## Background
Fire crews often reach a small wildfire, or a burning upper floor, too late by road. They want a battery-powered firefighting hexacopter that flies dry-powder canisters to the fire and drops them. A specialist drone maker will build it and sell it through dealers, who also train crews and carry out repairs.

## Goals
- Carry three canisters of 15 kg each and drop them one at a time, in any order.
- Hold every canister if the release system loses power.
- Hover for 10 minutes with all three aboard, with a fifth of the charge left.
- Give a total thrust of at least 1.6 times the loaded weight.
- Land fully loaded at 0.6 m/s without damage.
- Let two people make it ready, or pack it, without tools.
- Let a dealer replace a damaged rotor, motor or arm end with hand tools.

## Constraints
- Volume: 100 aircraft a year.
- Take-off mass: 120 kg at most.
- Take-off area: a pad 4 m square.
- Packed, without canisters: 1.9 m by 1.9 m on plan and 1.0 m high, standing on its own feet.
- Canister: 190 mm in diameter and 820 mm long. It hangs from one lug, whose 8 mm cross bar lies 118 mm above the canister's axis. Its fuze is set over a lead with a pull-off plug.
- Hung canisters and their leads stay 200 mm clear of level ground.
- It works outdoors in showers, dust and smoke.
- The maker machines aluminium and works plastics in small batches. It cannot lay up or cut carbon fibre, and its moulding shop accepts walls of 4.5 mm at most.

## Design

## What the loads come to
Three canisters weigh 45 kg. I budget 55 kg for the aircraft with batteries, so 100 kg at take-off. An all-aluminium frame could bring that to 108 kg, so I size for 108 kg, or 1,060 N. Each rotor then hovers at 177 N. I ask 320 N of each at full thrust: 6 × 320 / 1,060 = 1.8 times the weight. A canister in a 2 g pull-up loads its hook with 300 N.

## Rotors between the pad, the box and the battery
The propellers are 1,050 mm across on a 2,300 mm circle, with 100 mm between discs. The span is 3.35 m.

The pad would allow 1,270 mm propellers on a circle of about 2,730 mm. Folded down, those arms would need legs 150 mm taller, which makes the aircraft 1.04 m high. Moving the fold outward instead makes it 1.98 m wide. Either alone misses the packed size. Sharing the change between them would fit, but the hover time does not need it, and longer arms weigh more. Propellers of 800 mm raise hover power by 1,050/800, and at 108 kg the hover falls to 9.6 minutes.

Two 51.8 V, 40 Ah packs hold 4.1 kWh. Hover at 100 kg takes about 14 kW, so 80% of the charge lasts 14 minutes. At 108 kg it lasts nearly 13.

## Arms that thrust holds straight
Each arm folds down at mid-length about a level pin 34 mm under the tube's axis. Thrust puts 320 N × 0.466 m = 149 N m on the fold and presses the upper parts of the two sockets' faces together. The pin takes about 2.6 kN. An upright pin with a sideways fold would carry the same moment as a prying load along its own length. Plug-in arms would put a 112 A connector in every joint.

The lock carries the arm's weight on the ground, some 14 N m, or 200 N at the lock's height, and about five times that in a hard landing. An over-centre lever with a hardened roller draws the joint tight with 500 N, set by a screw. A sprung catch holds the lever down.

Folded, the hubs reach 839 mm from the centre, and the lamps at the arm ends clear the floor by 66 mm. A rigid propeller set across the arm would strike its neighbours: it reaches 525 mm sideways, and adjacent rotor planes meet at 475 mm. Set along the arm, it would strike the floor. So each blade swings on its own pin.

## A frame of tube, sheet and six nodes
Carbon tube is ruled out, so the arms are 6061 tube, 45 × 2 mm. Full thrust gives 320 N × 0.81 m = 259 N m at the mouth of the root sleeve, or about 93 MPa against a yield of 240. At the node bolt's hole the plain stress is 85 MPa, and about three times that, close to yield, at the hole's edge, though in compression; fatigue there is to be worked out before release. Less the arm's own weight it is about 231 N m. The two decks, 56 mm apart, take that as a pair of 4 kN forces, about 0.5 kN for each of the eight M4 screws per deck and arm.

A ring of 28 mm tubes ties the arms together 450 mm out and carries the legs clear of the load. Its nodes join three tubes at 120°. They are gravity die-cast in A356 as bolted halves, with draft at the mouths, because milling them from solid would turn most of the metal to chips.

Both fold sockets are cut from one extruded section, 1,200 pieces a year. Root sleeves, motor mounts and release beams also start as extrusions. Decks are laser-cut sheet. The canopy is vacuum-formed ABS, which suits 100 large shells a year and asks for draft and round corners.

## Direct drive
The motor is a bought stator and magnet ring, 120 mm across, at 95 rpm/V. At a figure of merit of 0.75, 320 N takes 5.2 kW, or 14.7 N m at 3,400 rpm. The motor gives 15 N m at the controller's limit of 150 A, but 5.2 kW is just over its rating of 5,000 W. Hover at 100 kg takes 7.5 N m against 8 rated; at 108 kg it takes 8.1 N m, slightly over the rating. A gearbox would allow a smaller motor but add a wearing part to each arm.

The shaft runs in two sealed 6002 bearings. The lower one carries 177 N of thrust and 80 N of preload. Taking twice their sum as the equivalent load, 0.51 kN against a rating of 5.6 kN, it lasts about 1,300 million turns, about 8,500 hours in hover.

## Blades thicker than the moulder allows
A blade weighs about 180 g with its centre 211 mm out, so at 3,400 rpm it pulls 0.18 × 0.211 × 356² = 4.8 kN. I make the eye 12 mm thick, so it bears on its 8 mm pin at 50 MPa, but the shop cannot mould that in one shot. The blade is therefore PPS-GF40 in two shots: a spar, then the blade over it. A spar that kept to the middle of the chord and ended 203 mm from the pin would leave solid walls of 5 to 6 mm ahead of it, behind it and beyond it. So it runs 325 mm out and toward both edges, and three pips centre it in the second mould. The pin's 8 mm shoulder stands in a bored seat in the hub, so its thread does not carry the pull.

## Three canisters, any order
Stacked canisters would block one another, and end to end they would be 2.5 m long. Side by side at 212 mm they leave 22 mm between them, and each falls freely. One side canister alone puts 31 N m on the aircraft, which the rotors balance with about 9 N on the outermost one.

Each canister hangs on a rotating hook. The seat's centre lies 1 mm beside the shaft, so the load draws the hook shut without power. At a dry friction of 0.5, opening takes 147 N × (0.5 × 20 + 1) mm = 1.6 N m, and rubbing in the guide and bushes brings it to about 1.8. The servo is rated at 2 N m and peaks at 4. A printed nylon funnel guides the lug, and an inductive sensor confirms it. Two saddle plates of phenolic laminate stop sway.

Two 20 mm tubes carry the three beams and clamp to the legs. The legs are 28 × 4 mm tube, bent outward to skids 1,040 mm apart with foam sleeves.

## Leads across the fold
Two power leads and a signal lead run inside each arm to a sealed, finned speed controller under the rotor. Folding draws about 45 mm from loops between the decks. A distribution board there has a 125 A fuse for each arm. Each canister's fuze lead ends in a plug that pulls off as it falls.

## Building and mending it
The arm roots and ring go onto the lower deck, then the upper deck with its electronics. Outer arms are built on the bench and pinned on, and their power leads are screwed to the board through an opening in the belly. Rack, legs and skids follow, then canopy, batteries and hatch. To change an arm, a dealer opens the belly plate and the hatch, frees the power leads below and the signal lead above, and draws out the hinge pin.

## Check against the brief
- **Payload and order of release:** three at 15 kg, in any order, met in a level hover. With 22 mm between canisters, a drop while tilted is to be tested.
- **Holding without power:** met by the hook's geometry; to be tested under vibration.
- **Hover:** 13 to 14 minutes estimated; to be tested, with the motors' heat at 108 kg. Above about 106 kg they pass their rated 8 N m, so the aircraft must be kept lighter or given stronger motors.
- **Thrust:** 1.8 by calculation and about 1.75 at the motor's rated 5,000 W, both for seconds at a time. The motor has only 2% of torque in hand at 1.8; to be tested.
- **Take-off mass:** not shown yet. The 100 to 108 kg, against 120, is a budget; the pieces' masses must be added up from the model. At 120 kg the thrust would be 1.63 times the weight, but just under 1.6 at the motor's rated 5,000 W, and the hover 10.8 minutes.
- **Pad:** met, 3.35 m on 4 m.
- **Packed size:** met, 1.68 m across against 1.9, and 0.89 m high against 1.0.
- **Ground clearance:** met, 295 mm under the canisters and 256 mm under their leads, against 200.
- **Landing:** missed on two legs, by estimate. If all four legs touch down together at 0.6 m/s, they reach about 95% of yield before the foam sleeves help, and the skids' bending adds to that. On two legs each takes twice the energy, and so at least √2 × 95% = 134% of yield. Before release the skids need thicker foam sleeves, to be worked out for that landing, which will use some of the 0.11 m left in the packed height. A landing on two legs, and the fold locks' share of the shock, are to be tested. A hard landing's 1,000 N on each lock is twice the 500 N that holds the joint tight, so the faces will part, and the lever and its pins must first be worked out for that load.
- **No tools, and repair with hand tools:** to be tested with a crew and a dealer. The rack's middle beam hangs 81 mm under the belly plate, so the keys must be short.
- **Weather:** to be tested. The motors are open, and only bearing lips and varnish protect them.
- **Carbon fibre:** met, none is used. Aluminium costs up to 8 kg.
- **Moulded walls of 4.5 mm:** met, by the blade's sections. At the spar's edges the blade is at most 4.5 mm thick, but for a nose at the root that is only 2 to 3 mm deep. Beyond the spar's end it is 4.4 mm, and over the spar's eye each skin is 4.1 mm. Trial blades are to be spun at full speed behind a guard, and the eye's fatigue life worked out.

The thicker foam sleeves are not in the model yet.

design.py (build123d, millimetres) builds the pieces and their assembly, and ends with product, the parts list, where each made piece names the folder of its shop programs. Its other words: bodies: what moves as one, the first standing still; joins: how the copies of a body hold; joints: a tree, each at 0 in the pose drawn; stops: copies that meet at the end of a range; followers: pushed along until they touch; springs: their two ends; cables: drawn only; order: each copy with the way it comes from, and how far; show: about six seconds of the product at work; yearly: how many are made in a year; spec: the ratings, loads, sizes and flows of such a product; drives: what moves each axis; tools: tool points with their payload; balances: it walks, flies, swims or balances. Part 1 of 4:

FILE: design.py
"""Firefighting hexacopter: six folding arms, direct-drive rotors and a rack that drops three extinguishing canisters."""

import functools
from math import acos, atan2, cos, degrees, hypot, radians, sin, sqrt, tan

from build123d import *


# ---------------------------------------------------------------- sizes
# On an arm, x runs outward from the aircraft's centre and z up from the tube's axis.
ARM_Z, ARM_COUNT, ARM_PITCH = 652.5, 6, 60
ROTOR_R, NODE_R, FOLD_R = 1150, 450, 696
ARM_D, FRAME_D, RACK_D, TUBE_WALL, LEG_WALL, SKID_WALL = 45, 28, 20, 2, 4, 1.5
INNER_FROM, OUTER_TO = 215, 1196
CLEAR = {2.5: 2.9, 3: 3.4, 4: 4.5, 5: 5.5, 6: 6.6}
PITCH = {2.5: 0.45, 3: 0.5, 4: 0.7, 5: 0.8, 6: 1, 8: 1}
TUBE_HOLE = {4: 4.1, 5: 5.1}
SLIT, SPLIT, SLIP, PRESS = 3, 0.5, 0.1, 0.02  # clamp slits, half the gap of a split clamp, play of a tube in its socket, interference of pins and bearings
ARM_SEAT, FRAME_SEAT = ARM_D + SLIP, FRAME_D + SLIP
EDGE_BREAK = 0.3  # on cut edges of the pieces that are too large to tumble
TUBE_PLAY, PIN_PLAY = 0.3, 0.05  # of drawn, anodised tube in a closed bore, and of a pin in a reamed hole

# Decks, root sleeves and posts. Full thrust puts 231 N m on each root: 4 kN of tension in the lower deck, and of compression in the upper
LOWER_T, UPPER_T, DECK_GAP, DECK_FLAT, DECK_CORNER = 1.5, 2.5, 56, 346, 360
DECK_UNDER, DECK_TOP = -DECK_GAP / 2 - LOWER_T, DECK_GAP / 2 + UPPER_T
ROOT_R, ROOT_L, ROOT_OD, ROOT_BORE, ROOT_RAIL_Y, ROOT_RAIL_W = 280, 120, 49.5, ARM_D + TUBE_PLAY, 18, 8
ROOT_PIN_X, ROOT_PIN_D, ROOT_PIN_L = -36, 5, 50  # it sets the tube's reach and roll, and so the rotor's tilt, while the bond cures
ROOT_SCREW_PITCH, ROOT_SCREW_COUNT, ROOT_HOLE_D, ROOT_THREAD, ROOT_DRILLED = 36, 4, 4.3, 7.7, 10.5
POST_A, POST_D, POST_W, POST_FOOT, POST_SCREW_Z = 338, 10, 12, 14, -21
POST_SIDES = [(30, -60), (90, 0), (150, 60), (210, -60), (270, 0), (330, 60)]  # bearing of the side, place along it
DECK_WINDOW, DECK_WINDOW_YS, WINDOW_R = (76, 54), (-170, 170), 12
WING_WINDOW, WING_WINDOW_AT, TRAY_WINDOW, TRAY_WINDOW_X = (44, 70), (232, 92), (76, 190), 126
BELLY_HOLE_D, BELLY_HOLE_Y = 20, 130
BELLY_OPENING_D, BELLY_PLATE_D, BELLY_PCD, CLINCH_D = 202, 232, 218, 5.4

# Corner nodes and ring
NODE_OD, NODE_FROM, NODE_TO, NODE_DRAFT = 51, -78, 18, 2
NODE_MOUTH_DRAFT = 4  # the die's halves shut on each other at the sleeves' mouths
BRANCH_OD, BRANCH_L, BRANCH_ANGLE, RING_SETBACK = 35, 90, 120, 40
EAR_T, EAR_OUT, EAR_FROM, EAR_SCREW_OFF, EAR_SCREWS = 8, 28, 48, 22.5, (62, 80)
NODE_BOLT_X, NODE_BOSS_D, NODE_BOSS_H = -40, 13, 28.5  # the bolt enters only the tube's upper wall, which thrust compresses
RING_A = NODE_R * cos(radians(30))

LEG_SIDES = (30, 150, 210, 330)
LEG_SPLAY, LEG_BEARING, LEG_OFFSET, LEG_BEND_R, LEG_BEND_Z = 36, 43, 250, 84, -180
TEE_D, TEE_CROWN, TEE_FLOOR, TEE_L, TEE_BOLT, TEE_BORE, TEE_SLIT_L, TEE_SINK_D = 36, 18, 24, 52, 38, FRAME_D + TUBE_PLAY, 26, 11.2
SLEEVE_D, SLEEVE_BORE, SLEEVE_L, SKID_L = 45, 27.2, 240, 1290
SKID_Z = SLEEVE_D / 2 - ARM_Z
LEG_X, LEG_Y = RING_A * cos(radians(30)), RING_A * sin(radians(30))
SKID_X, FOOT_Y = LEG_X + LEG_OFFSET * cos(radians(LEG_BEARING)), LEG_Y + LEG_OFFSET * sin(radians(LEG_BEARING))

# Arm fold; x from the sockets' mating faces
SOCKET_OD, SOCKET_SHOULDER, INNER_SOCKET_L, OUTER_SOCKET_L = 50, 4, 80, 52
KEEL_W, KEEL_Z, RIB_W, RIB_Z = 25, -50, 12, 41
HINGE_X, HINGE_Z, HINGE_D, KNUCKLE_R, FORK_W, FOLD_ANGLE = -12, -34, 8, 8, 14.2, 90
LAND_X, LAND_Z, GUSSET_XS, FORK_R = -22, -28, (-38, -17), 5.5  # folded, the tongue's heel lies on this land in the fork
BUSH_OD, BUSH_L, BUSH_FLANGE_D, BUSH_FLANGE_T = 10, 4.5, 15, 1  # PAF 08055
LUG_L, LUG_Z, LUG_SCREW_Z, SOCKET_SLIT_L, TONGUE_ROOT = 19, -36, -30.5, 34, 18
SOLE_Z, TONGUE_FILLET = -28, 8  # the outer socket's sole takes the tongue's pull into the ring
INNER_BOLT_X, OUTER_BOLT_X = -56, 32
PIN_D, PIN_LEAD, PIVOT_X, PIVOT_Z, PIVOT_LUG_R = 4, 0.3, -30, 35, 5
ROLLER_X, ROLLER_Z, ROLLER_D, ROLLER_L = -14, 35.5, 7, 11.8  # shut, the roller is past the adjuster's edge, and the arm's weight pulls the lever down
ADJUSTER_D, ADJUSTER_L, ADJUSTER_Z, ADJUSTER_OUT = 6, 6, 33.8, 0.5  # set with the arm folded, until the lever draws the fold tight with 500 N
FINGER_X, FINGER_UNDER, FINGER_TOP, FINGER_RELIEF, CABLE_EDGE = -23, 25.3, 39.5, (10, 1.5), 1
NOSE_UNDER, NOSE_TOP, NOSE_DEPTH = 28.5, 31.5, 3
LEVER_W, LEVER_SLOT, LEVER_UNDER, LEVER_ROOF, LEVER_TOP, LEVER_END, LEVER_HEEL = 20, 12.4, 27.5, RIB_Z, 49, 65, 5
CATCH_X, CATCH_Z, CATCH_TIP, CATCH_TIP_Z, CATCH_TIP_T, CATCH_BITE = 50, 36.5, 80, 36, 3, 1.7
SPRING_X, SPRING_D, SPRING_WIRE, SPRING_FROM, SPRING_TO, SPRING_FREE, SPRING_SEAT_D = 60, 6, 0.8, 30.5, 42.5, 15.5, 6.5  # 4 to 8 N at the tip
ROOF_H = LEVER_ROOF - PIVOT_Z
LEVER_ANGLE = degrees(atan2(ROOF_H, LEVER_HEEL) + acos(PIVOT_LUG_R / hypot(ROOF_H, LEVER_HEEL)))
CATCH_ANGLE = degrees(atan2(LEVER_ROOF - CATCH_Z, LEVER_END - CATCH_X))

# Motor mount; x from the rotor's axis
MOUNT_FROM, MOUNT_TO, MOUNT_OD, TABLE_W, TABLE_Z, TABLE_T, TABLE_END = -38, 62, 50, 76, 30, 5, 40
MOUNT_LUG_W, MOUNT_LUG_XS, MOUNT_FOOT_W, MOUNT_FOOT_Z, MOUNT_FOOT_T = 20, (-10, 52), 30, -42, 3
MOUNT_SCREW_XS, MOUNT_SCREW_Z, MOUNT_BOLT_XS, LAMP_SIDE_X = (2, 42), -32, (14, 34), 55
PILOT_D, PILOT_H = 38, 1.5

# Motor
MOTOR_D, BASE_D, BASE_T, MOTOR_PCD = 120, 116, 8, 90
WINDOW_RS, SPOKE_W, LEAD_WAY_W, LEAD_WAY_H = (34, 53), 12, 22, 5
STATOR_D, STATOR_BORE, STATOR_Z, STATOR_H, STATOR_TEETH, WINDING_H, STATOR_SHOULDER_D = 110, 60, 16, 18, 36, 5, 65
TOWER_D, TOWER_Z, TOWER_BORE, VENT_D, VENT_PCD, VENT_PITCH, AIR_WAY_H = 40, 40, 29, 8, 49, 22, 6
BEARING_ID, BEARING_OD, BEARING_W, BEARING_SPLIT, BALL_D, BEARING_ZS = 15, 32, 9, 20.4, 4.8, (7, 31)  # 6002, clearance C3
WAVE_D, WAVE_BORE, WAVE_T, WAVE_FITTED = 31.4, 26.5, 0.35, 1.5  # 3 high when free: the upper outer ring floats on it, with 80 N of preload
RING_ID, RING_Z, RING_H, MAGNET_T, MAGNET_W, MAGNET_COUNT = 116, 11, 28, 2.4, 7, 42
BELL_SPIGOT, BELL_BORE, BELL_FLOOR, BELL_RIM, BELL_TOP, BELL_FLAT_D = 3, 112, 47, 50, 54, 44
FAN_SLOTS, FAN_SLOT_Z, FAN_SLOT_H, FAN_CUTTER_D, FAN_CUT = 12, 43, 3, 32, 6
SHAFT_COLLAR_D, SHAFT_FLANGE_D, SHAFT_FLANGE_T, SPIGOT_D, SPIGOT_TOP = 19, 35, 6, 12, 58
SPACER_D, SPACER_BORE, SPACER_L, THRUST_WASHER_T = 19, 15.2, BEARING_ZS[1] - BEARING_ZS[0] - BEARING_W, 1.6

# Propeller; z from the bell's top
HUB_W, HUB_BOSS_L, HUB_PCD, BLADE_PIVOT, TOP_PLATE_T, TOP_PLATE_W = 30, 38, 26, 38, 5, 28
BLADE_PIN_SEAT, BLADE_PIN_THREAD = 5, 8  # the pin's shoulder stands in a bored H7 seat, which takes the blade's pull off the thread
HUB_T = BLADE_PIN_SEAT + BLADE_PIN_THREAD
HUB_DOWEL_X, HUB_DOWEL_D, HUB_DOWEL_L, HUB_DOWEL_OUT, TOP_FLUTE, TOP_FLUTE_DEPTH = 14.5, 3, 10, 3, (56, 7), 1.5
EYE_D, EYE_T, BLADE_WASHER_T, BLADE_PIN_D, PROP_D = 30, 12, 1, 8, 1050
DISC_D, DISC_BORE, DISC_T, DISC_FITTED = 20, 8.2, 0.7, 1  # 1.35 high when free: 460 N, and 1 N m of friction on the blade
HUB_H = HUB_T + EYE_T + 2 * BLADE_WASHER_T + DISC_FITTED
BLADE_PIN_L = HUB_H + TOP_PLATE_T - BLADE_PIN_THREAD
BLADE_ROWS = [  # at even steps from pivot to tip: leading edge, trailing edge, thickness, pitch angle
    (12, -12, 12, 0), (14, -27, 10, 10), (22, -45, 8, 16), (27, -49, 7, 18), (25, -46, 6.4, 17), (22, -41, 5.6, 16), (19, -36, 5.3, 15),
    (17, -32, 4.8, 14), (15, -28.5, 4.4, 13), (13.5, -25, 3.9, 12), (12, -22, 3.4, 11), (10.5, -18.5, 2.9, 10), (9, -14, 2.3, 9)]
BLADE_L = PROP_D / 2 - BLADE_PIVOT
SPAR_ROWS = [  # the first shot, wherever the blade is over 4.5 mm thick, at the same steps: from and to what share of the chord, thickness
    (0.08, 0.87, 3.2), (0.05, 0.84, 3.6), (0.055, 0.78, 3), (0.075, 0.74, 2.4), (0.095, 0.7, 2), (0.135, 0.63, 1.6), (0.155, 0.6, 1.6),
    (0.2, 0.53, 1.6), (0.25, 0.48, 1.6)]
SPAR_EYE_D, SPAR_EYE_T, SPAR_SLEEVE_D, SPAR_PIP_D, SPAR_PIPS = 24, 3.8, 14, 3.5, ((100, 5.5), (185, 5.5), (280, 3.9))  # each pip's place along the blade, and its middle's height
GATE_D, GATE_PAD, GATE_STUB = 3.2, 0.2, 0.5  # each shot is gated on a small pad at the back of its eye; the spar's clipped stub has a pocket in the blade
BLADE_RISE = (0, 2, 3.5, 4, 4, 3.5, 3, 2.5, 2, 1.5, 1, 0.5, 0)  # the root is coned, so that the spin's pull takes the thrust's bending off it
BLADE_CAMBER, BLADE_EDGE, BLADE_SWING = 0.03, 0.9, (-106.6, 110.7)
ROTOR_ANGLES = (88, 86, 92, 89, 91, 87)

# Speed controller; x from its middle
ESC_R, ESC_L, ESC_W, ESC_FLOOR, ESC_Z, ESC_TOP = 1026, 120, 50, 24, 28, 60
ESC_NOSE, ESC_CHAMFER, ESC_WALL, ESC_SCREW_AT, ESC_SCREW_Z, ESC_HEAD_D = 7, 2.5, 3, (51, 19), 54, 6
FIN_GAP, FIN_PITCH, FIN_COUNT, FIN_DEPTH, LABEL_XS = 3, 5.5, 7, 5.5, (6, 34)
FLUTE_FROM, FLUTE_PITCH, FLUTE_COUNT, FLUTE_DEPTH = -44, 7, 7, 12
SADDLE_XS, SADDLE_OD, SADDLE_EAR_W, SADDLE_EAR_T = (-24, 46), 51, 66, 6
STRAP_SCREW_XS, STRAP_SCREW_Y, STRAP_BAND, STRAP_RAIL = (-14, 36), 29, 22, 10
GASKET_T, CASE_Z = 1, ESC_Z + 0.8  # squeezed 20 %
ESC_BOARD, ESC_BOARD_TAB, ESC_END_SCREW_X, ESC_SIDE_SCREW_AT, ESC_BOSS_D, ESC_BOARD_THREAD = (92, 42), (111, 27), 51.5, (-9.5, 17), 6, (4.2, 5.4)
ESC_BOARD_Z, ESC_SINK_Z, ESC_ROOF = 48, 50, 51.5  # the board's back, the lands over its transistors, and the roof over its solder joints
ESC_PAD, ESC_PAD_T, ESC_PAD_XS = (13, 40), 2.5, (15.5, 37.5)  # squeezed 20 %
ESC_FEED_AT, ESC_PHASE_AT, ESC_BUS_AT, ESC_LAMP_AT = (-11, 4.6), (26.5, 13.5), (-18, 14.5), (-18, -15)
CABLE_HOLE_D, CABLE_HOLE_X, BOARD_T = 20, -10, 1.6
FEED_D, BUS_D, LAMP_LEAD_D, BUS_WAY_X, LAMP_WAY_X = 6.5, 3.5, 2.5, -6.5, 6  # the leads, and where the thin ones pass the bush
CAPACITORS, CAPACITORS_XS, CAPACITOR_LEG_AT, CAPACITOR_LEG_D = (21, 42, 13.5), (14, -33), (21, 11.1), 2  # 40 A of ripple in hover, 64 A at peak
PHASE_SOCKET, BULLET_D, BULLET_L, BULLET_PITCH = (14, 26, 9), 5.5, 11, 8  # 5.5 mm bullet contacts

# Lamp; z outward from the mount's end
LAMP_D, LAMP_FLANGE_T, LAMP_SPIGOT_L, LAMP_BORE, LAMP_BOARD_D, LAMP_PCD = 54, 6, 14, 33, 38, 47.5
O_RING_ID, O_RING_CORD, O_RING_SEAT, O_RING_SEAT_D = 40, 1.5, 1.2, 43.2  # squeezed 20 %
LENS_FLANGE_T, LENS_GRID_PITCH, LENS_GRID_L, LENS_GRID_W, LENS_GRID_H = 2.5, 10, 26, 1.4, 1
LENS_ROOT_R = 1  # where dome, ribs and flange meet
LENS_D, LENS_H, LENS_WALL, LENS_TAPER, LENS_RIBS, LENS_RIB_W, LENS_RIB_H, LAMP_LEAD_Z = 41, 17, 2, 8, 6, 2, 12, 4

# Canopy: a drafted twelve-sided wall under a roof that is turned about an axis below the frame
CANOPY_FLAT, CANOPY_CORNER, CANOPY_DRAFT, CANOPY_T, CANOPY_EDGE_R, CANOPY_CORNER_R = 356, 390, 3, 2.5, 14, 32
ROOF_AXIS_Z, ROOF_ROWS, ROOF_BLEND = -373, [(150, 613), (250, 518), (420, 419)], (20, 60)
HATCH, HATCH_CORNER, HATCH_RS, HATCH_T, HATCH_GAP, ARM_NOTCH_W = (414, 612), (52, 72), (40, 130), 2, 1, 56
RIM_LAP, RIM_UNDER, RIM_TAPE_T, SEAL_T = 13, 10, 1.6, 3  # the seal is squeezed 30 %
RIM_DEPTH = CANOPY_T + RIM_TAPE_T
RIM_FOOT, RIM_FOOT_OUT = 122, 12  # its corners run on past the gutter to four flat feet, which it stands on to be trimmed
RECESS_ANGLE, RECESS_DEPTH, RECESS_W, RECESS_YS, RECESS_R, RECESS_SLOPE = 30, 3.5, 42, (-52, 39), 6, 40  # a flat seat for each latch; y up the slope
LATCH_Y, KEEPER_Y, LATCH_SCREW_X, KEEPER_SCREW_X, LATCH_SWING, LOOP_SWING = -25, 27, 12, 5, 110, 170
LATCH_PIVOT, LOOP_PIVOT, LOOP_W, LOOP_WIRE, KEEPER_HOOK_Y = (-8, 7), (-20, 4.5), 18, 2, 18  # shut, the squeezed seal pulls the loop 3 mm under the lever's pivot
BACKING, WASHER_T = (32, 10, 4), 0.8

# Antennas
MAST_R, MAST_D, MAST_FROM, MAST_TO, MAST_ARMS = 520, 8, 27, 106, (4, 5)
MAST_CLAMP_T, MAST_LUG_W, MAST_BOSS_Z, PUCK_D, PUCK_Z, PUCK_H = 14, 16, 42, 64, 110, 17

# Rack; z from the hooks' axis
RACK_Z, BAY_PITCH, BEAM_L = -128, 212, 524
BAY_XS = (-BAY_PITCH, 0, BAY_PITCH)
BEAM_W, BEAM_WALL, BEAM_WEB, BEAM_TOP, BEAM_UNDER, PORT_AT = 30, 4, 3, 16, -30, (11, 12)
BEAM_WINDOW, BEAM_WINDOW_YS, BEAM_WINDOW_Z = (52, 26), (-146, -84, 84, 146), -8
RACK_CLAMP_OD, RACK_CLAMP_T, RACK_CLAMP_LUG, RACK_LUG_W, RACK_CLAMP_SCREW, RACK_SOCKET, RACK_BOLT = 38, 26, 32, 20, 24, (20, 52), 38
HOOK_T, HOOK_HUB_R, HOOK_SEAT_R, HOOK_R, HOOK_TIP, HOOK_HEEL, HOOK_ANGLE, HOOK_FLAT, HOOK_FLAT_W = 8, 10, 20, 27, -38, 34, 70, 3.2, 6
HOOK_OFFSET, HOOK_LIFT, HOOK_RAMP, HOOK_TAPER, BAR_D, CAN_LUG, CAN_LUG_SLOT = 1, 0.5, (13, 1.5), 1.5, 8, (19, 19), 11
GUIDE_L, GUIDE_T, GUIDE_MOUTH, GUIDE_BLOCK_L, GUIDE_TOP, GUIDE_THROAT_Z, GUIDE_PLAY = 220, 3, (42, 58, 6), 64, -12, -22, 0.5
STOP_PINS, STOP_PIN_D, STOP_PIN_L = [(-26, -19), (26, -19)], 5, 8  # in both walls: they hold the guide against the drag of the hook on the lug
STOP_PIN_PLAY, STOP_SLOT = 0.2, 1  # the guide's front hole locates it, and its rear one is a slot so much longer
SENSOR_D, SENSOR_L, SENSOR_Z = 8, 30, -19  # M8 x 1
HORN_D, HORN_X, HORN_T, HORN_PCD = 20, 22, 3, 14  # 25-tooth disc horn
SERVO, SERVO_X, SERVO_Y, SERVO_EAR_X, SERVO_EAR_T, SERVO_HOLES = (38, 40, 20), 28, 10, 38, 2.5, (48, 10)  # standard servo
SADDLE_T, SADDLE_TOP, SADDLE_UNDER, SADDLE_HALF, SADDLE_BAR, SADDLE_SET = 4, 20, -100, 312, 9, 1.5
SADDLE_WINDOWS = ((22, 88), (124, 184), (192, 254))
CAMERA_AT, CAMERA_SCREW, RADAR, RADAR_Y = (-BAY_PITCH / 2, -8), 20, (52, 30, 66), -314
JUNCTION, SENSOR_BOX_Z, FUZE_PLUG, FUZE_PLUG_AT = (40, 40, 14), -15, (11, 28), (-78, 385, -287)
ALTIMETER, ALTIMETER_AT = (28, 44, 20), (340, 48)  # its beam passes between the canisters and the skid
WHIP_AT, WHIP_D, WHIP_L, WHIP_STUD_L, STOP_AT = (335, -50), 12, 110, 11, (-70, 285)

# Canisters
CAN_D, CAN_Z, CAN_NOSE_Y, CAN_CONE_YS, FUZE_D, FUZE_END = 190, -262, -282, (275, 392), 92, 442
FUZE_LEAD = (110, 25)

# Batteries and avionics on the upper deck
PACK, PACK_X, PACK_PAD_T, TRAY_T, TRAY_H, TRAY_RIVETS = (124, 290, 130), 115, 4, 1.5, 24, (80, 240)
WALL_PAD, WALL_PAD_T, WALL_PAD_FITTED = (100, 15), 3, 2.7
STRAP_W, STRAP_T, STRAP_YS, STRAP_SLOT = 25, 1.5, (-75, 75), (25.6, 4)
FC, FC_PAD_T, HUB_BOX, HUB_BOX_Y, RADIO, RADIO_Y = (54, 76, 20), 3, (60, 50, 16), 92, (64, 70, 26), -98
CONVERTER, CONVERTER_AT, BACK_UP_AT = (40, 60, 18), (32, -250), (78, -262)
PLUG, PLUG_AT, SWITCH, SWITCH_AT = (34, 70, 22), (30, 250), (26, 30, 20), (-32, -302)
PDB_FLAT, PDB_PCD, PDB_T, PDB_SPACER, PDB_SPACER_D = 85, 174, 2, 10, 7.1
PDB_ARM_R, PDB_POLE_Y, PDB_TERMINAL_H, PDB_FEED_AT, PDB_AUX_R, PDB_AUX_BEARINGS = 73, 15, 9, (15, 15), 72, (210, 270, 330)
PDB_FUSE_R, PDB_PIN_PITCH, PDB_PIN_HOLE, PDB_PACK_ROWS, PDB_ARM_ROWS = 54, 2.54, 1.45, 6, 4  # press-fit terminals of 36 and 16 pins
SIGNS = (1, -1)


# ---------------------------------------------------------------- helpers
def outline(*corners):
    """A face through corners (x, y) or (x, y, radius)."""
    if sum(a[0] * b[1] - a[1] * b[0] for a, b in zip(corners, corners[1:] + corners[:1])) < 0:
        corners = corners[::-1]
    points = [Vector(c[0], c[1]) for c in corners]
    runs = []
    for k, corner in enumerate(corners):
        here = points[k]
        if len(corner) == 2:
            runs.append((here, None, here))
            continue
        a, b = (points[k - 1] - here).normalized(), (points[(k + 1) % len(points)] - here).normalized()
        half = acos(a.dot(b)) / 2
        reach = corner[2] / tan(half)
        runs.append((here + a * reach, here + (a + b).normalized() * (corner[2] / sin(half) - corner[2]), here + b * reach))
    edges = []
    for (start, middle, end), after in zip(runs, runs[1:] + runs[:1]):
        if middle is not None:
            edges.append(Edge.make_three_point_arc(start, middle, end))
        if (after[0] - end).length > 1e-6:
            edges.append(Edge.make_line(end, after[0]))
    return Face(Wire(edges))


def both_sides(*corners):
    """A face through the corners of a right half, and their mirror images."""
    return outline(*corners, *[(-c[0], *c[1:]) for c in corners[::-1]])


def polar(r, angle):
    return r * cos(radians(angle)), r * sin(radians(angle))


def ring_of(pcd, count, start=0):
    return [polar(pcd / 2, start + 360 * k / count) for k in range(count)]


def four(x, y):
    return [(i * x, j * y) for i in SIGNS for j in SIGNS]


def seat(at, way):
    """A place whose z points along way."""
    return Plane(origin=at, z_dir=way).location


def bore(places, way, d, depth):
    """Holes from each place along way."""
    add([Solid.make_cylinder(d / 2, depth, Plane(origin=at, z_dir=way)) for at in places], mode=Mode.SUBTRACT)


def tapped(places, way, d, thread, drilled):
    """Blind tapped holes: the thread, and the tap drill's hole beyond it."""
    bore(places, way, d, thread)
    bore(places, way, d - PITCH[d], drilled)


def turned(*corners):
    """Revolves the half section (radius, z) about z."""
    revolve(Plane.XZ * outline(*corners), Axis.Z)


def block(xs, ys, zs, mode=Mode.ADD):
    add(Solid.make_box(*(abs(b - a) for a, b in (xs, ys, zs)), Plane((min(xs), min(ys), min(zs)))), mode=mode)


def across(width):
    return -width / 2, width / 2


X, Y, Z = Vector(1, 0, 0), Vector(0, 1, 0), Vector(0, 0, 1)
UP = (Align.CENTER, Align.CENTER, Align.MIN)


# ---------------------------------------------------------------- standard parts
def make_cap_screw(d, length):
    head, key = {2.5: (4.5, 2), 3: (5.5, 2.5), 4: (7, 3), 5: (8.5, 4), 6: (10, 5)}[d]
    with BuildPart() as screw:
        turned((0, -length), (d / 2, -length), (d / 2, 0), (head / 2, 0), (head / 2, 0.9 * d), (head / 2 - 0.1 * d, d), (0, d))
        with BuildSketch(Plane.XY.offset(d)):
            RegularPolygon(key / 2, 6, major_radius=False)
        extrude(amount=-0.55 * d, mode=Mode.SUBTRACT)
    return screw.part


def make_button_screw(d, length):
    head, key = {3: (5.7, 2), 4: (7.6, 2.5), 5: (9.5, 3), 6: (10.5, 4)}[d]
    high = 0.55 * d
    with BuildPart() as screw:
        turned((0, -length), (d / 2, -length), (d / 2, 0), (head / 2, 0), (head / 2, 0.15 * high), (0.4 * head, 0.6 * high), (0.62 * key, high), (0, high))
        with BuildSketch(Plane.XY.offset(high)):
            RegularPolygon(key / 2, 6, major_radius=False)
        extrude(amount=-0.6 * high, mode=Mode.SUBTRACT)
    return screw.part


def make_countersunk_screw(d, length, head):
    with BuildPart() as screw:
        turned((0, -length), (d / 2, -length), (d / 2, (d - head) / 2), (head / 2, 0), (0, 0))
        with BuildSketch():
            RegularPolygon(0.3 * d, 6, major_radius=False)
        extrude(amount=-0.4 * d, mode=Mode.SUBTRACT)
    return screw.part


def make_lock_nut(d):
    flats, body, high = {4: (7, 3.2, 5), 5: (8, 4.7, 6.2), 6: (10, 5.2, 7)}[d]
    with BuildPart() as nut:
        with BuildSketch():
            RegularPolygon(flats / 2, 6, major_radius=False)
        extrude(amount=body)
        Cylinder(0.45 * flats, high, align=UP)
        Hole(d / 2)
    return nut.part


def make_shoulder_screw(shoulder, thread, head_h):
    with BuildPart() as screw:
        turned((0, -shoulder - thread), (3, -shoulder - thread), (3, -shoulder), (3.99, -shoulder), (3.99, 0), (6.5, 0), (6.5, head_h - 0.6), (5.9, head_h), (0, head_h))
        with BuildSketch(Plane.XY.offset(head_h)):
            RegularPolygon(2, 6, major_radius=False)
        extrude(amount=-3, mode=Mode.SUBTRACT)
    return screw.part


def make_pin(d, length):
    with BuildPart() as pin:
        Cylinder(d / 2, length, align=UP)
        chamfer(pin.edges().filter_by(GeomType.CIRCLE), 0.1 * d)
    return pin.part


def make_ring(outer, inner, length):
    with BuildPart() as ring:
        Cylinder(outer / 2, length, align=UP)
        Hole(inner / 2)
    return ring.part


def make_bearing_ring(outer):  # the balls are drawn as a ridge on the inner ring
    d, r, middle = (BEARING_OD if outer else BEARING_ID), BEARING_SPLIT / 2 + outer * SLIP / 2, BEARING_W / 2
    with BuildPart() as ring:
        turned((d / 2, BEARING_W), (d / 2, 0), (r, 0), (r, middle - BALL_D / 2), (r + BALL_D / 2, middle, BALL_D / 2), (r, middle + BALL_D / 2), (r, BEARING_W))
    return ring.part


def make_bush():
    with BuildPart() as bush:
        turned((HINGE_D / 2 + 0.02, -BUSH_L), (BUSH_OD / 2 - 0.3, -BUSH_L), (BUSH_OD / 2, 0.5 - BUSH_L), (BUSH_OD / 2, 0), (BUSH_FLANGE_D / 2, 0),
               (BUSH_FLANGE_D / 2, BUSH_FLANGE_T), (HINGE_D / 2 + 0.02, BUSH_FLANGE_T))
    return bush.part


def make_rivet(grip):
    with BuildPart() as rivet:
        turned((0, 2.4), (2.2, 1.8), (3.5, 0), (2, 0), (2, -grip), (3.5, -grip), (2.2, -grip - 1.8), (0, -grip - 2.4))
    return rivet.part


def make_clinch_nut():
    with BuildPart() as nut:
        turned((2, -0.9), (CLINCH_D / 2, -0.9), (CLINCH_D / 2, 0), (3.95, 0), (3.95, 2), (2, 2))
    return nut.part


def make_disc_spring():
    with BuildPart() as disc:
        turned((DISC_BORE / 2, 0), (DISC_BORE / 2 + 0.5, 0), (DISC_D / 2, DISC_FITTED - DISC_T), (DISC_D / 2, DISC_FITTED), (DISC_D / 2 - 0.5, DISC_FITTED), (DISC_BORE / 2, DISC_T))
    return disc.part


def make_wave_spring():
    r, crest = WAVE_D / 2, WAVE_FITTED + 0.2 - WAVE_T
    wave = [(0.1 * r, 0), (0.5 * r, crest), (0.65 * r, crest), (0.9 * r, 0), (r + 1, 0)]
    with BuildPart() as spring:
        add(make_ring(WAVE_D, WAVE_BORE, 2 * WAVE_FITTED))
        extrude(Plane.XZ * both_sides(*wave, *[(x, z + WAVE_T) for x, z in wave[::-1]]), amount=WAVE_D, both=True, mode=Mode.INTERSECT)
    return spring.part


def make_o_ring():
    with BuildPart() as ring:
        Torus((O_RING_ID + O_RING_CORD) / 2, O_RING_CORD / 2)
    return ring.part


def make_set_screw(d, length):
    with BuildPart() as screw:
        turned((0, -length), (0.39 * d, -length), (d / 2, 0.12 * d - length), (d / 2, 0), (0, 0))
        with BuildSketch():
            RegularPolygon(d / 4, 6, major_radius=False)
        extrude(amount=-2.3, mode=Mode.SUBTRACT)
    return screw.part


# ---------------------------------------------------------------- centre frame
def twelve_sides(flat, corner, r):
    """A hexagon, flat from its centre, with its corners cut off at corner."""
    half = (flat / cos(radians(30)) - corner) * tan(radians(60))
    return outline(*[(*tuple(Vector(corner, s * half).rotate(Axis.Z, ARM_PITCH * k))[:2], r) for k in range(ARM_COUNT) for s in (-1, 1)])


def turned_by(point, angle):
    return tuple(Vector(*point).rotate(Axis.Z, angle))[:2]


RAIL_HOLES = [((n - (ROOT_SCREW_COUNT - 1) / 2) * ROOT_SCREW_PITCH, s * ROOT_RAIL_Y) for n in range(ROOT_SCREW_COUNT) for s in SIGNS]
ROOT_SCREWS = [turned_by((ROOT_R + x, y), ARM_PITCH * k) for k in range(ARM_COUNT) for x, y in RAIL_HOLES]
POSTS = [turned_by((POST_A, along), bearing) for bearing, along in POST_SIDES]
PDB_BOLTS, BELLY_SCREWS = ring_of(PDB_PCD, ARM_COUNT, 30), ring_of(BELLY_PCD, ARM_COUNT)
RIVETS = [(s * PACK_X + x, y) for s in SIGNS for x, y in four(TRAY_RIVETS[0] / 2, TRAY_RIVETS[1] / 2)]
MODULES = [(SWITCH, SWITCH_AT), (HUB_BOX, (0, HUB_BOX_Y)), (RADIO, (0, RADIO_Y)), (CONVERTER, BACK_UP_AT),
           *[(CONVERTER, (s * CONVERTER_AT[0], CONVERTER_AT[1])) for s in SIGNS], *[(PLUG, (s * PLUG_AT[0], PLUG_AT[1])) for s in SIGNS]]
MODULE_SCREWS = [(x, y + s * size[1] / 3) for size, (x, y) in MODULES for s in SIGNS]
RADAR_SCREWS = [(s * RADAR[0] / 3, RADAR_Y) for s in SIGNS]
UNDERSIDE_SCREWS = [(x, y + s * size[1] / 3) for size, (x, y) in ((ALTIMETER, ALTIMETER_AT), (SWITCH, STOP_AT)) for s in SIGNS]
BELLY_HOLES, WHIPS = [(0, s * BELLY_HOLE_Y) for s in SIGNS], [(s * WHIP_AT[0], WHIP_AT[1]) for s in SIGNS]
TRAY_IN = (PACK[0] / 2 + WALL_PAD_FITTED, PACK[1] / 2 + WALL_PAD_FITTED)
STRAP_HALF = TRAY_IN[0] + TRAY_T
STRAP_SLOTS = [(s * PACK_X + t * (STRAP_HALF + STRAP_T / 2), y) for s in SIGNS for t in SIGNS for y in STRAP_YS]


def deck_face():
    """What both decks share."""
    with BuildSketch() as face:
        add(twelve_sides(DECK_FLAT, DECK_CORNER, 10))
        with Locations(ROOT_SCREWS):
            Circle(ROOT_HOLE_D / 2, mode=Mode.SUBTRACT)
        with Locations(POSTS):
            Circle(CLEAR[4] / 2, mode=Mode.SUBTRACT)
    return face.sketch


def make_lower_deck():
    with BuildPart() as deck:
        with BuildSketch():
            add(deck_face())
            Circle(BELLY_OPENING_D / 2, mode=Mode.SUBTRACT)
            with Locations(BELLY_SCREWS):
                Circle(CLINCH_D / 2, mode=Mode.SUBTRACT)
            with Locations(RADAR_SCREWS + UNDERSIDE_SCREWS):
                Circle(CLEAR[3] / 2, mode=Mode.SUBTRACT)
            with Locations(WHIPS):
                Circle(CLEAR[6] / 2, mode=Mode.SUBTRACT)
            with Locations(BELLY_HOLES):
                Circle(BELLY_HOLE_D / 2, mode=Mode.SUBTRACT)
        extrude(amount=LOWER_T)
        chamfer([edge for face in deck.faces().filter_by(Plane.XY) for rim in face.wires().sort_by(SortBy.LENGTH)[-2:] for edge in rim.edges()], EDGE_BREAK)
    return deck.part


def make_belly_plate():  # the cover under the distribution board's terminals and fuses
    with BuildPart() as plate:
        with BuildSketch():
            Circle(BELLY_PLATE_D / 2)
            with Locations(BELLY_SCREWS):
                Circle(CLEAR[4] / 2, mode=Mode.SUBTRACT)
        extrude(amount=LOWER_T)
        chamfer([edge for face in plate.faces().filter_by(Plane.XY) for edge in face.outer_wire().edges()], EDGE_BREAK)
    return plate.part


def make_upper_deck():
    with BuildPart() as deck:
        with BuildSketch():
            add(deck_face())
            with Locations(RIVETS):
                Circle(TUBE_HOLE[4] / 2, mode=Mode.SUBTRACT)
            with Locations(MODULE_SCREWS):
                Circle(CLEAR[3] / 2, mode=Mode.SUBTRACT)
            with Locations(PDB_BOLTS):
                Circle(PDB_SPACER_D / 2, mode=Mode.SUBTRACT)
            with Locations([(0, y) for y in DECK_WINDOW_YS]):
                RectangleRounded(*DECK_WINDOW, WINDOW_R, mode=Mode.SUBTRACT)
            with Locations(four(*WING_WINDOW_AT)):
                RectangleRounded(*WING_WINDOW, WINDOW_R, mode=Mode.SUBTRACT)
            with Locations([(s * TRAY_WINDOW_X, 0) for s in SIGNS]):
                RectangleRounded(*TRAY_WINDOW, WINDOW_R, mode=Mode.SUBTRACT)
            with Locations(STRAP_SLOTS):
                SlotOverall(*STRAP_SLOT, rotation=90, mode=Mode.SUBTRACT)
        extrude(amount=UPPER_T)
    return deck.part


def root_section(hole=ROOT_BORE):
    """A ring round the arm's tube, with two rails against each deck."""
    with BuildSketch() as section:
        Circle(ROOT_OD / 2)
        with Locations([(s * ROOT_RAIL_Y, 0) for s in SIGNS]):
            RectangleRounded(ROOT_RAIL_W, DECK_GAP, 0.5)
        Circle(hole / 2, mode=Mode.SUBTRACT)
    return section.sketch


def make_root_sleeve():
    with BuildPart() as sleeve:
        extrude(Plane.YZ * root_section(), amount=ROOT_L / 2, both=True)
        add(Solid.make_cone(ROOT_BORE / 2 + 0.5, ROOT_BORE / 2, 0.5, Plane((ROOT_L / 2, 0, 0), z_dir=-X)), mode=Mode.SUBTRACT)
        for s in SIGNS:
            tapped([(x, y, s * DECK_GAP / 2) for x, y in RAIL_HOLES], -s * Z, 4, ROOT_THREAD, ROOT_DRILLED)
        bore([(ROOT_PIN_X, -ROOT_OD / 2, 0)], Y, ROOT_PIN_D - PRESS, ROOT_OD)
    return sleeve.part


def wall_at(z, inset):
    """How far the canopy's side wall stands from the centre at height z, inset under its skin."""
    return CANOPY_FLAT - (z - DECK_UNDER) * tan(radians(CANOPY_DRAFT)) - inset / cos(radians(CANOPY_DRAFT))


WALL_NORMAL = Vector(cos(radians(CANOPY_DRAFT)), 0, sin(radians(CANOPY_DRAFT)))
POST_FACE = Vector(wall_at(POST_SCREW_Z, CANOPY_T) - POST_A, 0, POST_SCREW_Z)


def make_deck_post():
    low, high = across(DECK_GAP)
    with BuildPart() as post:
        with BuildSketch(Plane.XZ):
            add(outline((-POST_D / 2, low), (wall_at(low, CANOPY_T) - POST_A, low), (wall_at(low + POST_FOOT, CANOPY_T) - POST_A, low + POST_FOOT, 1),
                        (POST_D / 2, low + POST_FOOT, 4.5), (POST_D / 2, high), (-POST_D / 2, high)))
        extrude(amount=POST_W / 2, both=True)
        tapped([(0, 0, low)], Z, 4, 8.5, 11)
        tapped([(0, 0, high)], -Z, 4, 8.5, 11)
        tapped([POST_FACE], -WALL_NORMAL, 4, 8.5, 10.5)
    return post.part


def tube(d, start, end, wall=TUBE_WALL):
    """Adds a tube along x."""
    with BuildSketch(Plane.YZ.offset(start)) as section:
        Circle(d / 2)
        Circle(d / 2 - wall, mode=Mode.SUBTRACT)
    extrude(section.sketch, amount=end - start)


INNER_L, OUTER_FROM = FOLD_R - SOCKET_SHOULDER - INNER_FROM, FOLD_R + SOCKET_SHOULDER
OUTER_BOLTS = [r - OUTER_FROM for r in (FOLD_R + OUTER_BOLT_X, *(ROTOR_R + x for x in MOUNT_BOLT_XS))]
RING_L = NODE_R - 2 * RING_SETBACK


def make_inner_tube():
    with BuildPart() as arm:
        tube(ARM_D, 0, INNER_L)
        bore([(NODE_R + NODE_BOLT_X - INNER_FROM, 0, ARM_D / 2)], -Z, TUBE_HOLE[4], ARM_D / 2)
        bore([(ROOT_R + ROOT_PIN_X - INNER_FROM, -ARM_D / 2, 0)], Y, ROOT_PIN_D + PIN_PLAY, ARM_D)
        bore([(FOLD_R + INNER_BOLT_X - INNER_FROM, -ARM_D / 2, 0)], Y, TUBE_HOLE[5], ARM_D)
    return arm.part


def make_outer_tube():
    with BuildPart() as arm:
        tube(ARM_D, 0, OUTER_TO - OUTER_FROM)
        bore([(x, -ARM_D / 2, 0) for x in OUTER_BOLTS], Y, TUBE_HOLE[5], ARM_D)
        bore([(ESC_R + CABLE_HOLE_X - OUTER_FROM, 0, 0)], Z, CABLE_HOLE_D, ARM_D)
    return arm.part


def make_ring_tube(for_leg):
    with BuildPart() as ring:
        tube(FRAME_D, *across(RING_L))
        if for_leg:
            bore([(0, 0, FRAME_D / 2)], -Z, TUBE_HOLE[5], FRAME_D)
    return ring.part


def on_branch(along, inward, side):
    """A point beside a node's branch, on the side toward the body."""
    x, y = turned_by((along, inward), BRANCH_ANGLE)
    return x, side * y


NODE_SCREWS = [on_branch(along, EAR_SCREW_OFF, s) for s in SIGNS for along in EAR_SCREWS]


@functools.cache
def node_blank():
    """The outside of a node half: a sleeve, two branches, their gussets and the bolt's boss."""
    with BuildPart() as blank:
        add(Solid.make_cylinder(NODE_OD / 2, NODE_TO - NODE_FROM + 2, Plane((NODE_FROM - 1, 0, 0), z_dir=X)))
        for s in SIGNS:
            add(Solid.make_cylinder(BRANCH_OD / 2, BRANCH_L + 1, Plane((0, 0, 0), z_dir=polar(1, s * BRANCH_ANGLE))))
        with BuildSketch():
            for s in SIGNS:
                add(outline((0, 0), on_branch(BRANCH_L + 1, 0, s), on_branch(BRANCH_L + 1, EAR_OUT, s), on_branch(EAR_FROM - 20, EAR_OUT, s)))
        extrude(amount=EAR_T, taper=NODE_DRAFT)
        with BuildSketch():
            with Locations((NODE_BOLT_X, 0)):
                Circle(NODE_BOSS_D / 2 + 1.5)
        extrude(amount=NODE_BOSS_H, taper=3)
        half = [(NODE_TO, 60), on_branch(BRANCH_L, -30, 1), on_branch(BRANCH_L, EAR_OUT + 4, 1), (NODE_FROM, 40)]
        with BuildSketch():
            add(outline(*half, *[(x, -y) for x, y in half[::-1]]))
        extrude(amount=NODE_BOSS_H + 1, taper=NODE_MOUTH_DRAFT, mode=Mode.INTERSECT)
    return blank.part


def make_node(is_cap):
    with BuildPart() as node:
        add(node_blank())
        split(bisect_by=Plane.XY.offset(SPLIT))
        bore([(NODE_FROM - 1, 0, 0)], X, ARM_D, NODE_TO - NODE_FROM + 2)
        for s in SIGNS:
            way = polar(1, s * BRANCH_ANGLE)
            bore([(0, 0, 0)], way, FRAME_D, BRANCH_L + 1)
        bore(NODE_SCREWS, Z, CLEAR[4] if is_cap else 4, EAR_T)
        if is_cap:
            bore([(NODE_BOLT_X, 0, 0)], Z, 4, NODE_BOSS_H)
    return node.part


# ---------------------------------------------------------------- landing gear
def make_tee():
    """Bonded and screwed to its cross tube; the leg's bolt draws its slit socket shut."""
    r = TEE_D / 2
    with BuildPart() as tee:
        turned((0, TEE_CROWN), (r - 2, TEE_CROWN), (r, TEE_CROWN - 2), (r, 1 - TEE_L), (r - 1, -TEE_L), (TEE_BORE / 2 + 0.5, -TEE_L),
               (TEE_BORE / 2, 0.5 - TEE_L), (TEE_BORE / 2, -TEE_FLOOR), (0, -TEE_FLOOR))
        bore([(-r, 0, 0)], X, TEE_BORE, TEE_D)
        bore([(-r, 0, -TEE_BOLT)], X, TUBE_HOLE[5], TEE_D)
        with Locations((0, 0, TEE_CROWN)):
            CounterSinkHole(CLEAR[5] / 2, TEE_SINK_D / 2, TEE_CROWN, 90)
        bore([(0, 0, 0)], -Z, 5, TEE_FLOOR)
        block(across(SLIT), across(TEE_D), (-TEE_L, TEE_SLIT_L - TEE_L), Mode.SUBTRACT)
    return tee.part


LEG_TOP, LEG_FOOT = -TEE_FLOOR, SKID_Z + TEE_FLOOR
LEG_KNEE_Z = LEG_BEND_Z - LEG_OFFSET / tan(radians(LEG_SPLAY))
LEG_HOLES = [(-TEE_BOLT, 120 - LEG_BEARING), (SKID_Z + TEE_BOLT, 90 - LEG_BEARING)]  # height, angle from the plane of the bends


def make_leg(hand):
    with BuildPart() as leg:
        with BuildLine(Plane.XZ):
            FilletPolyline((0, LEG_TOP), (0, LEG_BEND_Z), (LEG_OFFSET, LEG_KNEE_Z), (LEG_OFFSET, LEG_FOOT), radius=LEG_BEND_R)
        with BuildSketch(Plane.XY.offset(LEG_TOP)):
            Circle(FRAME_D / 2)
            Circle(FRAME_D / 2 - LEG_WALL, mode=Mode.SUBTRACT)
        sweep()
        for x, (z, angle) in zip((0, LEG_OFFSET), LEG_HOLES):
            way = Vector(*polar(1, hand * angle))
            bore([Vector(x, 0, z) - way * FRAME_D], way, TUBE_HOLE[5], 2 * FRAME_D)
    return leg.part


def make_skid():
    with BuildPart() as skid:
        tube(FRAME_D, *across(SKID_L), SKID_WALL)
        bore([(s * FOOT_Y, 0, FRAME_D / 2) for s in SIGNS], -Z, TUBE_HOLE[5], FRAME_D)
    return skid.part


def make_skid_plug():
    r = FRAME_D / 2
    with BuildPart() as plug:
        turned((0, 2), (r - 1, 2), (r, 1), (r, 0), (r - SKID_WALL + 0.35, 0), (r - SKID_WALL + 0.35, -13), (r - SKID_WALL - 1, -14), (r - 5, -14), (r - 5, 0), (0, 0))
    return plug.part


# ---------------------------------------------------------------- arm fold
def socket_section():
    """The extrusion that both sockets are cut from: a ring with a rib on top and a keel below."""
    with BuildSketch() as section:
        Circle(SOCKET_OD / 2)
        add(both_sides((RIB_W / 2, 0), (RIB_W / 2, RIB_Z)))
        add(both_sides((KEEL_W / 2, KEEL_Z), (KEEL_W / 2, 0)))
        Circle(ARM_D / 2 - TUBE_WALL, mode=Mode.SUBTRACT)
    return section.sketch


def inner_socket_side():
    r, end, lug, (run, drop) = SOCKET_OD / 2, -INNER_SOCKET_L, LUG_L - INNER_SOCKET_L, FINGER_RELIEF
    return outline((end, r), (end, LUG_Z, 3), (lug, LUG_Z, 3), (lug, -r, 4.5), (GUSSET_XS[0], -r, 4.5), (GUSSET_XS[1], HINGE_Z - KNUCKLE_R, KNUCKLE_R),
                   (HINGE_X + KNUCKLE_R, HINGE_Z - KNUCKLE_R, KNUCKLE_R), (HINGE_X + KNUCKLE_R, -r, 4), (0, -r), (0, r - drop), (-run, r), (PIVOT_X + PIVOT_LUG_R, r, 3.5),
                   (PIVOT_X + PIVOT_LUG_R, PIVOT_Z + PIVOT_LUG_R, PIVOT_LUG_R), (PIVOT_X - PIVOT_LUG_R, PIVOT_Z + PIVOT_LUG_R, PIVOT_LUG_R), (PIVOT_X - PIVOT_LUG_R, r, 3.5))


def fork_plan():
    """The room for the tongue's knuckle, open toward the outer socket."""
    return outline((LAND_X, -FORK_W / 2, FORK_R), (FORK_W, -FORK_W / 2), (FORK_W, FORK_W / 2), (LAND_X, FORK_W / 2, FORK_R))


TONGUE_X, HEEL_X, CAM_X = HINGE_X - KNUCKLE_R, HINGE_X - (LAND_Z - HINGE_Z), ROLLER_X - ROLLER_D / 2
ADJUSTER_THREAD, ADJUSTER_DRILLED = ADJUSTER_L + 1.5, ADJUSTER_L + 4


def outer_socket_side():
    r, end, lug = SOCKET_OD / 2, OUTER_SOCKET_L, OUTER_SOCKET_L - LUG_L
    face, hollow = CAM_X - ADJUSTER_OUT, ROLLER_Z - ROLLER_D / 2 - 0.5
    tongue = [(0, HINGE_Z + KNUCKLE_R), (TONGUE_X, HINGE_Z + KNUCKLE_R, KNUCKLE_R), (TONGUE_X, HINGE_Z - 3, 4), (HEEL_X, HINGE_Z - 7, 4.5), (HEEL_X, KEEL_Z, 0.5),
              (HEEL_X + 8, KEEL_Z, 3), (TONGUE_ROOT - 4, SOLE_Z, TONGUE_FILLET)]
    back = [(end, NOSE_TOP - 1.5), (end - 1.5, NOSE_TOP), (34, NOSE_TOP, 10), (16, LEVER_ROOF, 10), (3, LEVER_ROOF, 4)]  # the shut lever lies on it
    finger = [(ROLLER_X + 6, hollow, 4), (face, hollow, ROLLER_D / 2), (face, PIVOT_Z + 1), (face - 0.7, FINGER_TOP, 1), (FINGER_X, FINGER_TOP, 1), (FINGER_X, FINGER_UNDER, 2), (0, FINGER_UNDER)]
    return outline(*tongue, (lug, SOLE_Z, 4.5), (lug, LUG_Z, 3), (end, LUG_Z, 3), *back, *finger)


def slit_face(mouth):
    with BuildSketch() as slit:
        with Locations((mouth, 0)):
            SlotOverall(2 * SOCKET_SLIT_L, SLIT)
    return slit.sketch

def socket_clamp(mouth, way, length, bolt_x):
    """Cuts a socket's tube seat, its slit, the holes of its clamp screw and cross bolt, and the edge that the cables bend over."""
    bore([(mouth, 0, 0)], X * way, ARM_SEAT, length - SOCKET_SHOULDER)
    add(Solid.make_cone(ARM_SEAT / 2 + 0.5, ARM_SEAT / 2, 0.5, Plane((mouth, 0, 0), z_dir=X * way)), mode=Mode.SUBTRACT)
    add(Solid.make_cone(ARM_D / 2 - TUBE_WALL + CABLE_EDGE, ARM_D / 2 - TUBE_WALL, CABLE_EDGE, Plane((0, 0, 0), z_dir=-X * way)), mode=Mode.SUBTRACT)
    extrude(slit_face(mouth), amount=KEEL_Z, mode=Mode.SUBTRACT)
    screw = (mouth + way * LUG_L / 2, 0, LUG_SCREW_Z)
    bore([screw], -Y, CLEAR[4], KEEL_W)
    bore([screw], Y, 4, KEEL_W)
    bore([(bolt_x, -SOCKET_OD / 2, 0)], Y, TUBE_HOLE[5], SOCKET_OD)


def make_inner_socket():
    with BuildPart() as socket:
        extrude(Plane.YZ * socket_section(), amount=-INNER_SOCKET_L)
        extrude(Plane.XZ * inner_socket_side(), amount=SOCKET_OD, both=True, mode=Mode.INTERSECT)
        block((GUSSET_XS[0], 0), across(FORK_W), (KEEL_Z, LAND_Z), Mode.SUBTRACT)
        extrude(Plane.XY.offset(LAND_Z) * fork_plan(), amount=-SOCKET_OD / 2 - LAND_Z, dir=Z, mode=Mode.SUBTRACT)
        bore([(HINGE_X, -KEEL_W, HINGE_Z)], Y, HINGE_D, 2 * KEEL_W)
        bore([(PIVOT_X, -RIB_W, PIVOT_Z)], Y, PIN_D + PIN_PLAY, 2 * RIB_W)
        socket_clamp(-INNER_SOCKET_L, 1, INNER_SOCKET_L, INNER_BOLT_X)
    return socket.part


def make_outer_socket():
    r = SOCKET_OD / 2
    with BuildPart() as socket:
        extrude(Plane.YZ.offset(FINGER_X) * socket_section(), amount=OUTER_SOCKET_L - FINGER_X)
        extrude(Plane.XZ * outer_socket_side(), amount=SOCKET_OD, both=True, mode=Mode.INTERSECT)
        for s in SIGNS:
            block((FINGER_X, 0), (s * RIB_W / 2, s * KEEL_W), (KEEL_Z, -r), Mode.SUBTRACT)
            block((0, TONGUE_ROOT), (s * RIB_W / 2, s * KEEL_W), (KEEL_Z, SOLE_Z), Mode.SUBTRACT)
        block((OUTER_SOCKET_L - NOSE_DEPTH, OUTER_SOCKET_L), across(KEEL_W), (r, NOSE_UNDER), Mode.SUBTRACT)
        bore([(HINGE_X, -KEEL_W, HINGE_Z)], Y, BUSH_OD - PRESS, 2 * KEEL_W)
        tapped([(FINGER_X, 0, ADJUSTER_Z)], X, ADJUSTER_D, ADJUSTER_THREAD, ADJUSTER_DRILLED)
        socket_clamp(OUTER_SOCKET_L, -1, OUTER_SOCKET_L, OUTER_BOLT_X)
    return socket.part


LEVER_PINS = [(PIVOT_X, PIVOT_Z), (ROLLER_X, ROLLER_Z), (CATCH_X, CATCH_Z)]


def lever_side():
    r = PIVOT_Z - LEVER_UNDER
    return outline((PIVOT_X - r, LEVER_UNDER, r), (CATCH_X + 5, LEVER_UNDER, 4), (LEVER_END, LEVER_ROOF - 4, 2), (LEVER_END, LEVER_ROOF + 3, 1),
                   (PIVOT_X - 1, LEVER_TOP, 3), (PIVOT_X - LEVER_HEEL, LEVER_ROOF), (PIVOT_X - r, PIVOT_Z + 1))


def make_lever():
    with BuildPart() as lever:
        extrude(Plane.XZ * lever_side(), amount=LEVER_W / 2, both=True)
        block((PIVOT_X - 10, LEVER_END), across(LEVER_SLOT), (LEVER_UNDER, LEVER_ROOF), Mode.SUBTRACT)
        bore([(x, -LEVER_W, z) for x, z in LEVER_PINS], Y, PIN_D - PRESS, 2 * LEVER_W)
        add([Solid.make_cone(PIN_D / 2 + PIN_LEAD, PIN_D / 2 - PIN_LEAD, 2 * PIN_LEAD, Plane((x, -LEVER_W / 2, z), z_dir=Y)) for x, z in LEVER_PINS], mode=Mode.SUBTRACT)
        bore([(SPRING_X, 0, LEVER_ROOF)], Z, SPRING_SEAT_D, SPRING_TO - LEVER_ROOF)
    return lever.part


def catch_side():
    tooth, under, throat = OUTER_SOCKET_L - CATCH_BITE, NOSE_UNDER - 0.3, OUTER_SOCKET_L + 1.8
    return outline((CATCH_X - 8, LEVER_ROOF), (CATCH_X - 8, CATCH_Z + 1, 1), (CATCH_X - 3, NOSE_TOP + 1, 3), (throat, NOSE_TOP + 1, 1.6), (throat, under, 1.6), (tooth, under),
                   (tooth, under - 0.6), (tooth + 2.2, SOCKET_OD / 2 + 0.4), (LEVER_END - 2, SOCKET_OD / 2 + 0.4, 3), (LEVER_END + 3, CATCH_Z - 4, 4.5),
                   (CATCH_TIP, CATCH_TIP_Z, 1), (CATCH_TIP, CATCH_TIP_Z + CATCH_TIP_T, 1), (LEVER_END + 6, CATCH_Z, 6),
                   (CATCH_X + 6, CATCH_Z, 2), (CATCH_X + 3, LEVER_ROOF - 1, 2), (CATCH_X - 3, LEVER_ROOF))


def make_catch():
    with BuildPart() as catch:
        extrude(Plane.XZ * catch_side(), amount=RIB_W / 2, both=True)
        bore([(CATCH_X, -RIB_W, CATCH_Z)], Y, PIN_D + PIN_PLAY, 2 * RIB_W)
        bore([(SPRING_X, 0, SPRING_FROM)], Z, SPRING_SEAT_D, 10)
    return catch.part


def make_roller():
    with BuildPart() as roller:
        Cylinder(ROLLER_D / 2, ROLLER_L, align=UP)
        chamfer(roller.edges().filter_by(GeomType.CIRCLE), 0.3)
        Hole((PIN_D + PIN_PLAY) / 2)
    return roller.part


# ---------------------------------------------------------------- motor pod
MOTOR_SCREWS, HUB_SCREWS = ring_of(MOTOR_PCD, 4, 45), ring_of(HUB_PCD, 4, 45)


def mount_section():
    with BuildSketch() as section:
        Circle(MOUNT_OD / 2)
        add(both_sides((18, 15), (18, TABLE_Z - TABLE_T, 2), (TABLE_W / 2, TABLE_Z - TABLE_T, 1), (TABLE_W / 2, TABLE_Z, 1)))
        add(both_sides((MOUNT_FOOT_W / 2, MOUNT_FOOT_Z, 1), (MOUNT_FOOT_W / 2, MOUNT_FOOT_Z + MOUNT_FOOT_T, 1), (MOUNT_LUG_W / 2, MOUNT_FOOT_Z + MOUNT_FOOT_T, 1), (MOUNT_LUG_W / 2, 0)))
        Circle(ARM_SEAT / 2, mode=Mode.SUBTRACT)
    return section.sketch


def make_motor_mount():
    r = MOUNT_OD / 2
    with BuildPart() as mount:
        extrude(Plane.YZ.offset(MOUNT_FROM) * mount_section(), amount=MOUNT_TO - MOUNT_FROM)
        for ends in zip(MOUNT_LUG_XS, (MOUNT_FROM, MOUNT_TO)):
            block(ends, across(MOUNT_FOOT_W), (MOUNT_FOOT_Z, -r), Mode.SUBTRACT)
        block((MOUNT_FROM, MOUNT_TO), across(SLIT), (MOUNT_FOOT_Z, 0), Mode.SUBTRACT)
        block((TABLE_END, MOUNT_TO), across(TABLE_W), (TABLE_Z - TABLE_T, TABLE_Z), Mode.SUBTRACT)
        bore([(0, 0, TABLE_Z)], -Z, PILOT_D + SLIP, PILOT_H + 0.5)
        bore([(x, y, TABLE_Z) for x, y in MOTOR_SCREWS], -Z, CLEAR[4], TABLE_T)
        bore([(x, -r, 0) for x in MOUNT_BOLT_XS], Y, TUBE_HOLE[5], MOUNT_OD)
        bore([(LAMP_SIDE_X, -r, 0)], Y, CLEAR[3], MOUNT_OD)
        bore([(x, 0, MOUNT_SCREW_Z) for x in MOUNT_SCREW_XS], -Y, CLEAR[5], MOUNT_LUG_W)
        bore([(x, 0, MOUNT_SCREW_Z) for x in MOUNT_SCREW_XS], Y, 5, MOUNT_LUG_W)
    return mount.part


def base_windows():
    with BuildSketch() as windows:
        Circle(WINDOW_RS[1])
        Circle(WINDOW_RS[0], mode=Mode.SUBTRACT)
        for angle in (45, 135):
            Rectangle(BASE_D, SPOKE_W, rotation=angle, mode=Mode.SUBTRACT)
        fillet(windows.vertices(), 4.5)
    return windows.sketch


BASE_OUTSIDE = [(PILOT_D / 2 - 0.4, -PILOT_H), (PILOT_D / 2, 0.4 - PILOT_H), (PILOT_D / 2, 0), (BASE_D / 2 - 2, 0), (BASE_D / 2, 2), (BASE_D / 2, BASE_T - 0.5), (BASE_D / 2 - 0.5, BASE_T),
                (STATOR_SHOULDER_D / 2, BASE_T), (STATOR_SHOULDER_D / 2, STATOR_Z), (STATOR_BORE / 2 - 0.02, STATOR_Z), (STATOR_BORE / 2 - 0.02, STATOR_Z + STATOR_H - 0.6),
                (STATOR_BORE / 2 - 0.62, STATOR_Z + STATOR_H), (TOWER_D / 2, STATOR_Z + STATOR_H), (TOWER_D / 2, TOWER_Z - 0.5), (TOWER_D / 2 - 0.5, TOWER_Z)]
SEAT_R, SLIDE_R, JOURNAL_R = (BEARING_OD - PRESS) / 2, (BEARING_OD + PRESS) / 2, (BEARING_ID + PRESS / 2) / 2  # N7 below, G7 above, and k5
BASE_INSIDE = [(SLIDE_R + 0.5, TOWER_Z), (SLIDE_R, TOWER_Z - 0.5), (SLIDE_R, BEARING_ZS[1] - WAVE_FITTED), (TOWER_BORE / 2, BEARING_ZS[1] - WAVE_FITTED),
               (TOWER_BORE / 2, BEARING_ZS[0] + BEARING_W), (SEAT_R, BEARING_ZS[0] + BEARING_W), (SEAT_R, 0.5 - PILOT_H), (SEAT_R + 0.5, -PILOT_H)]
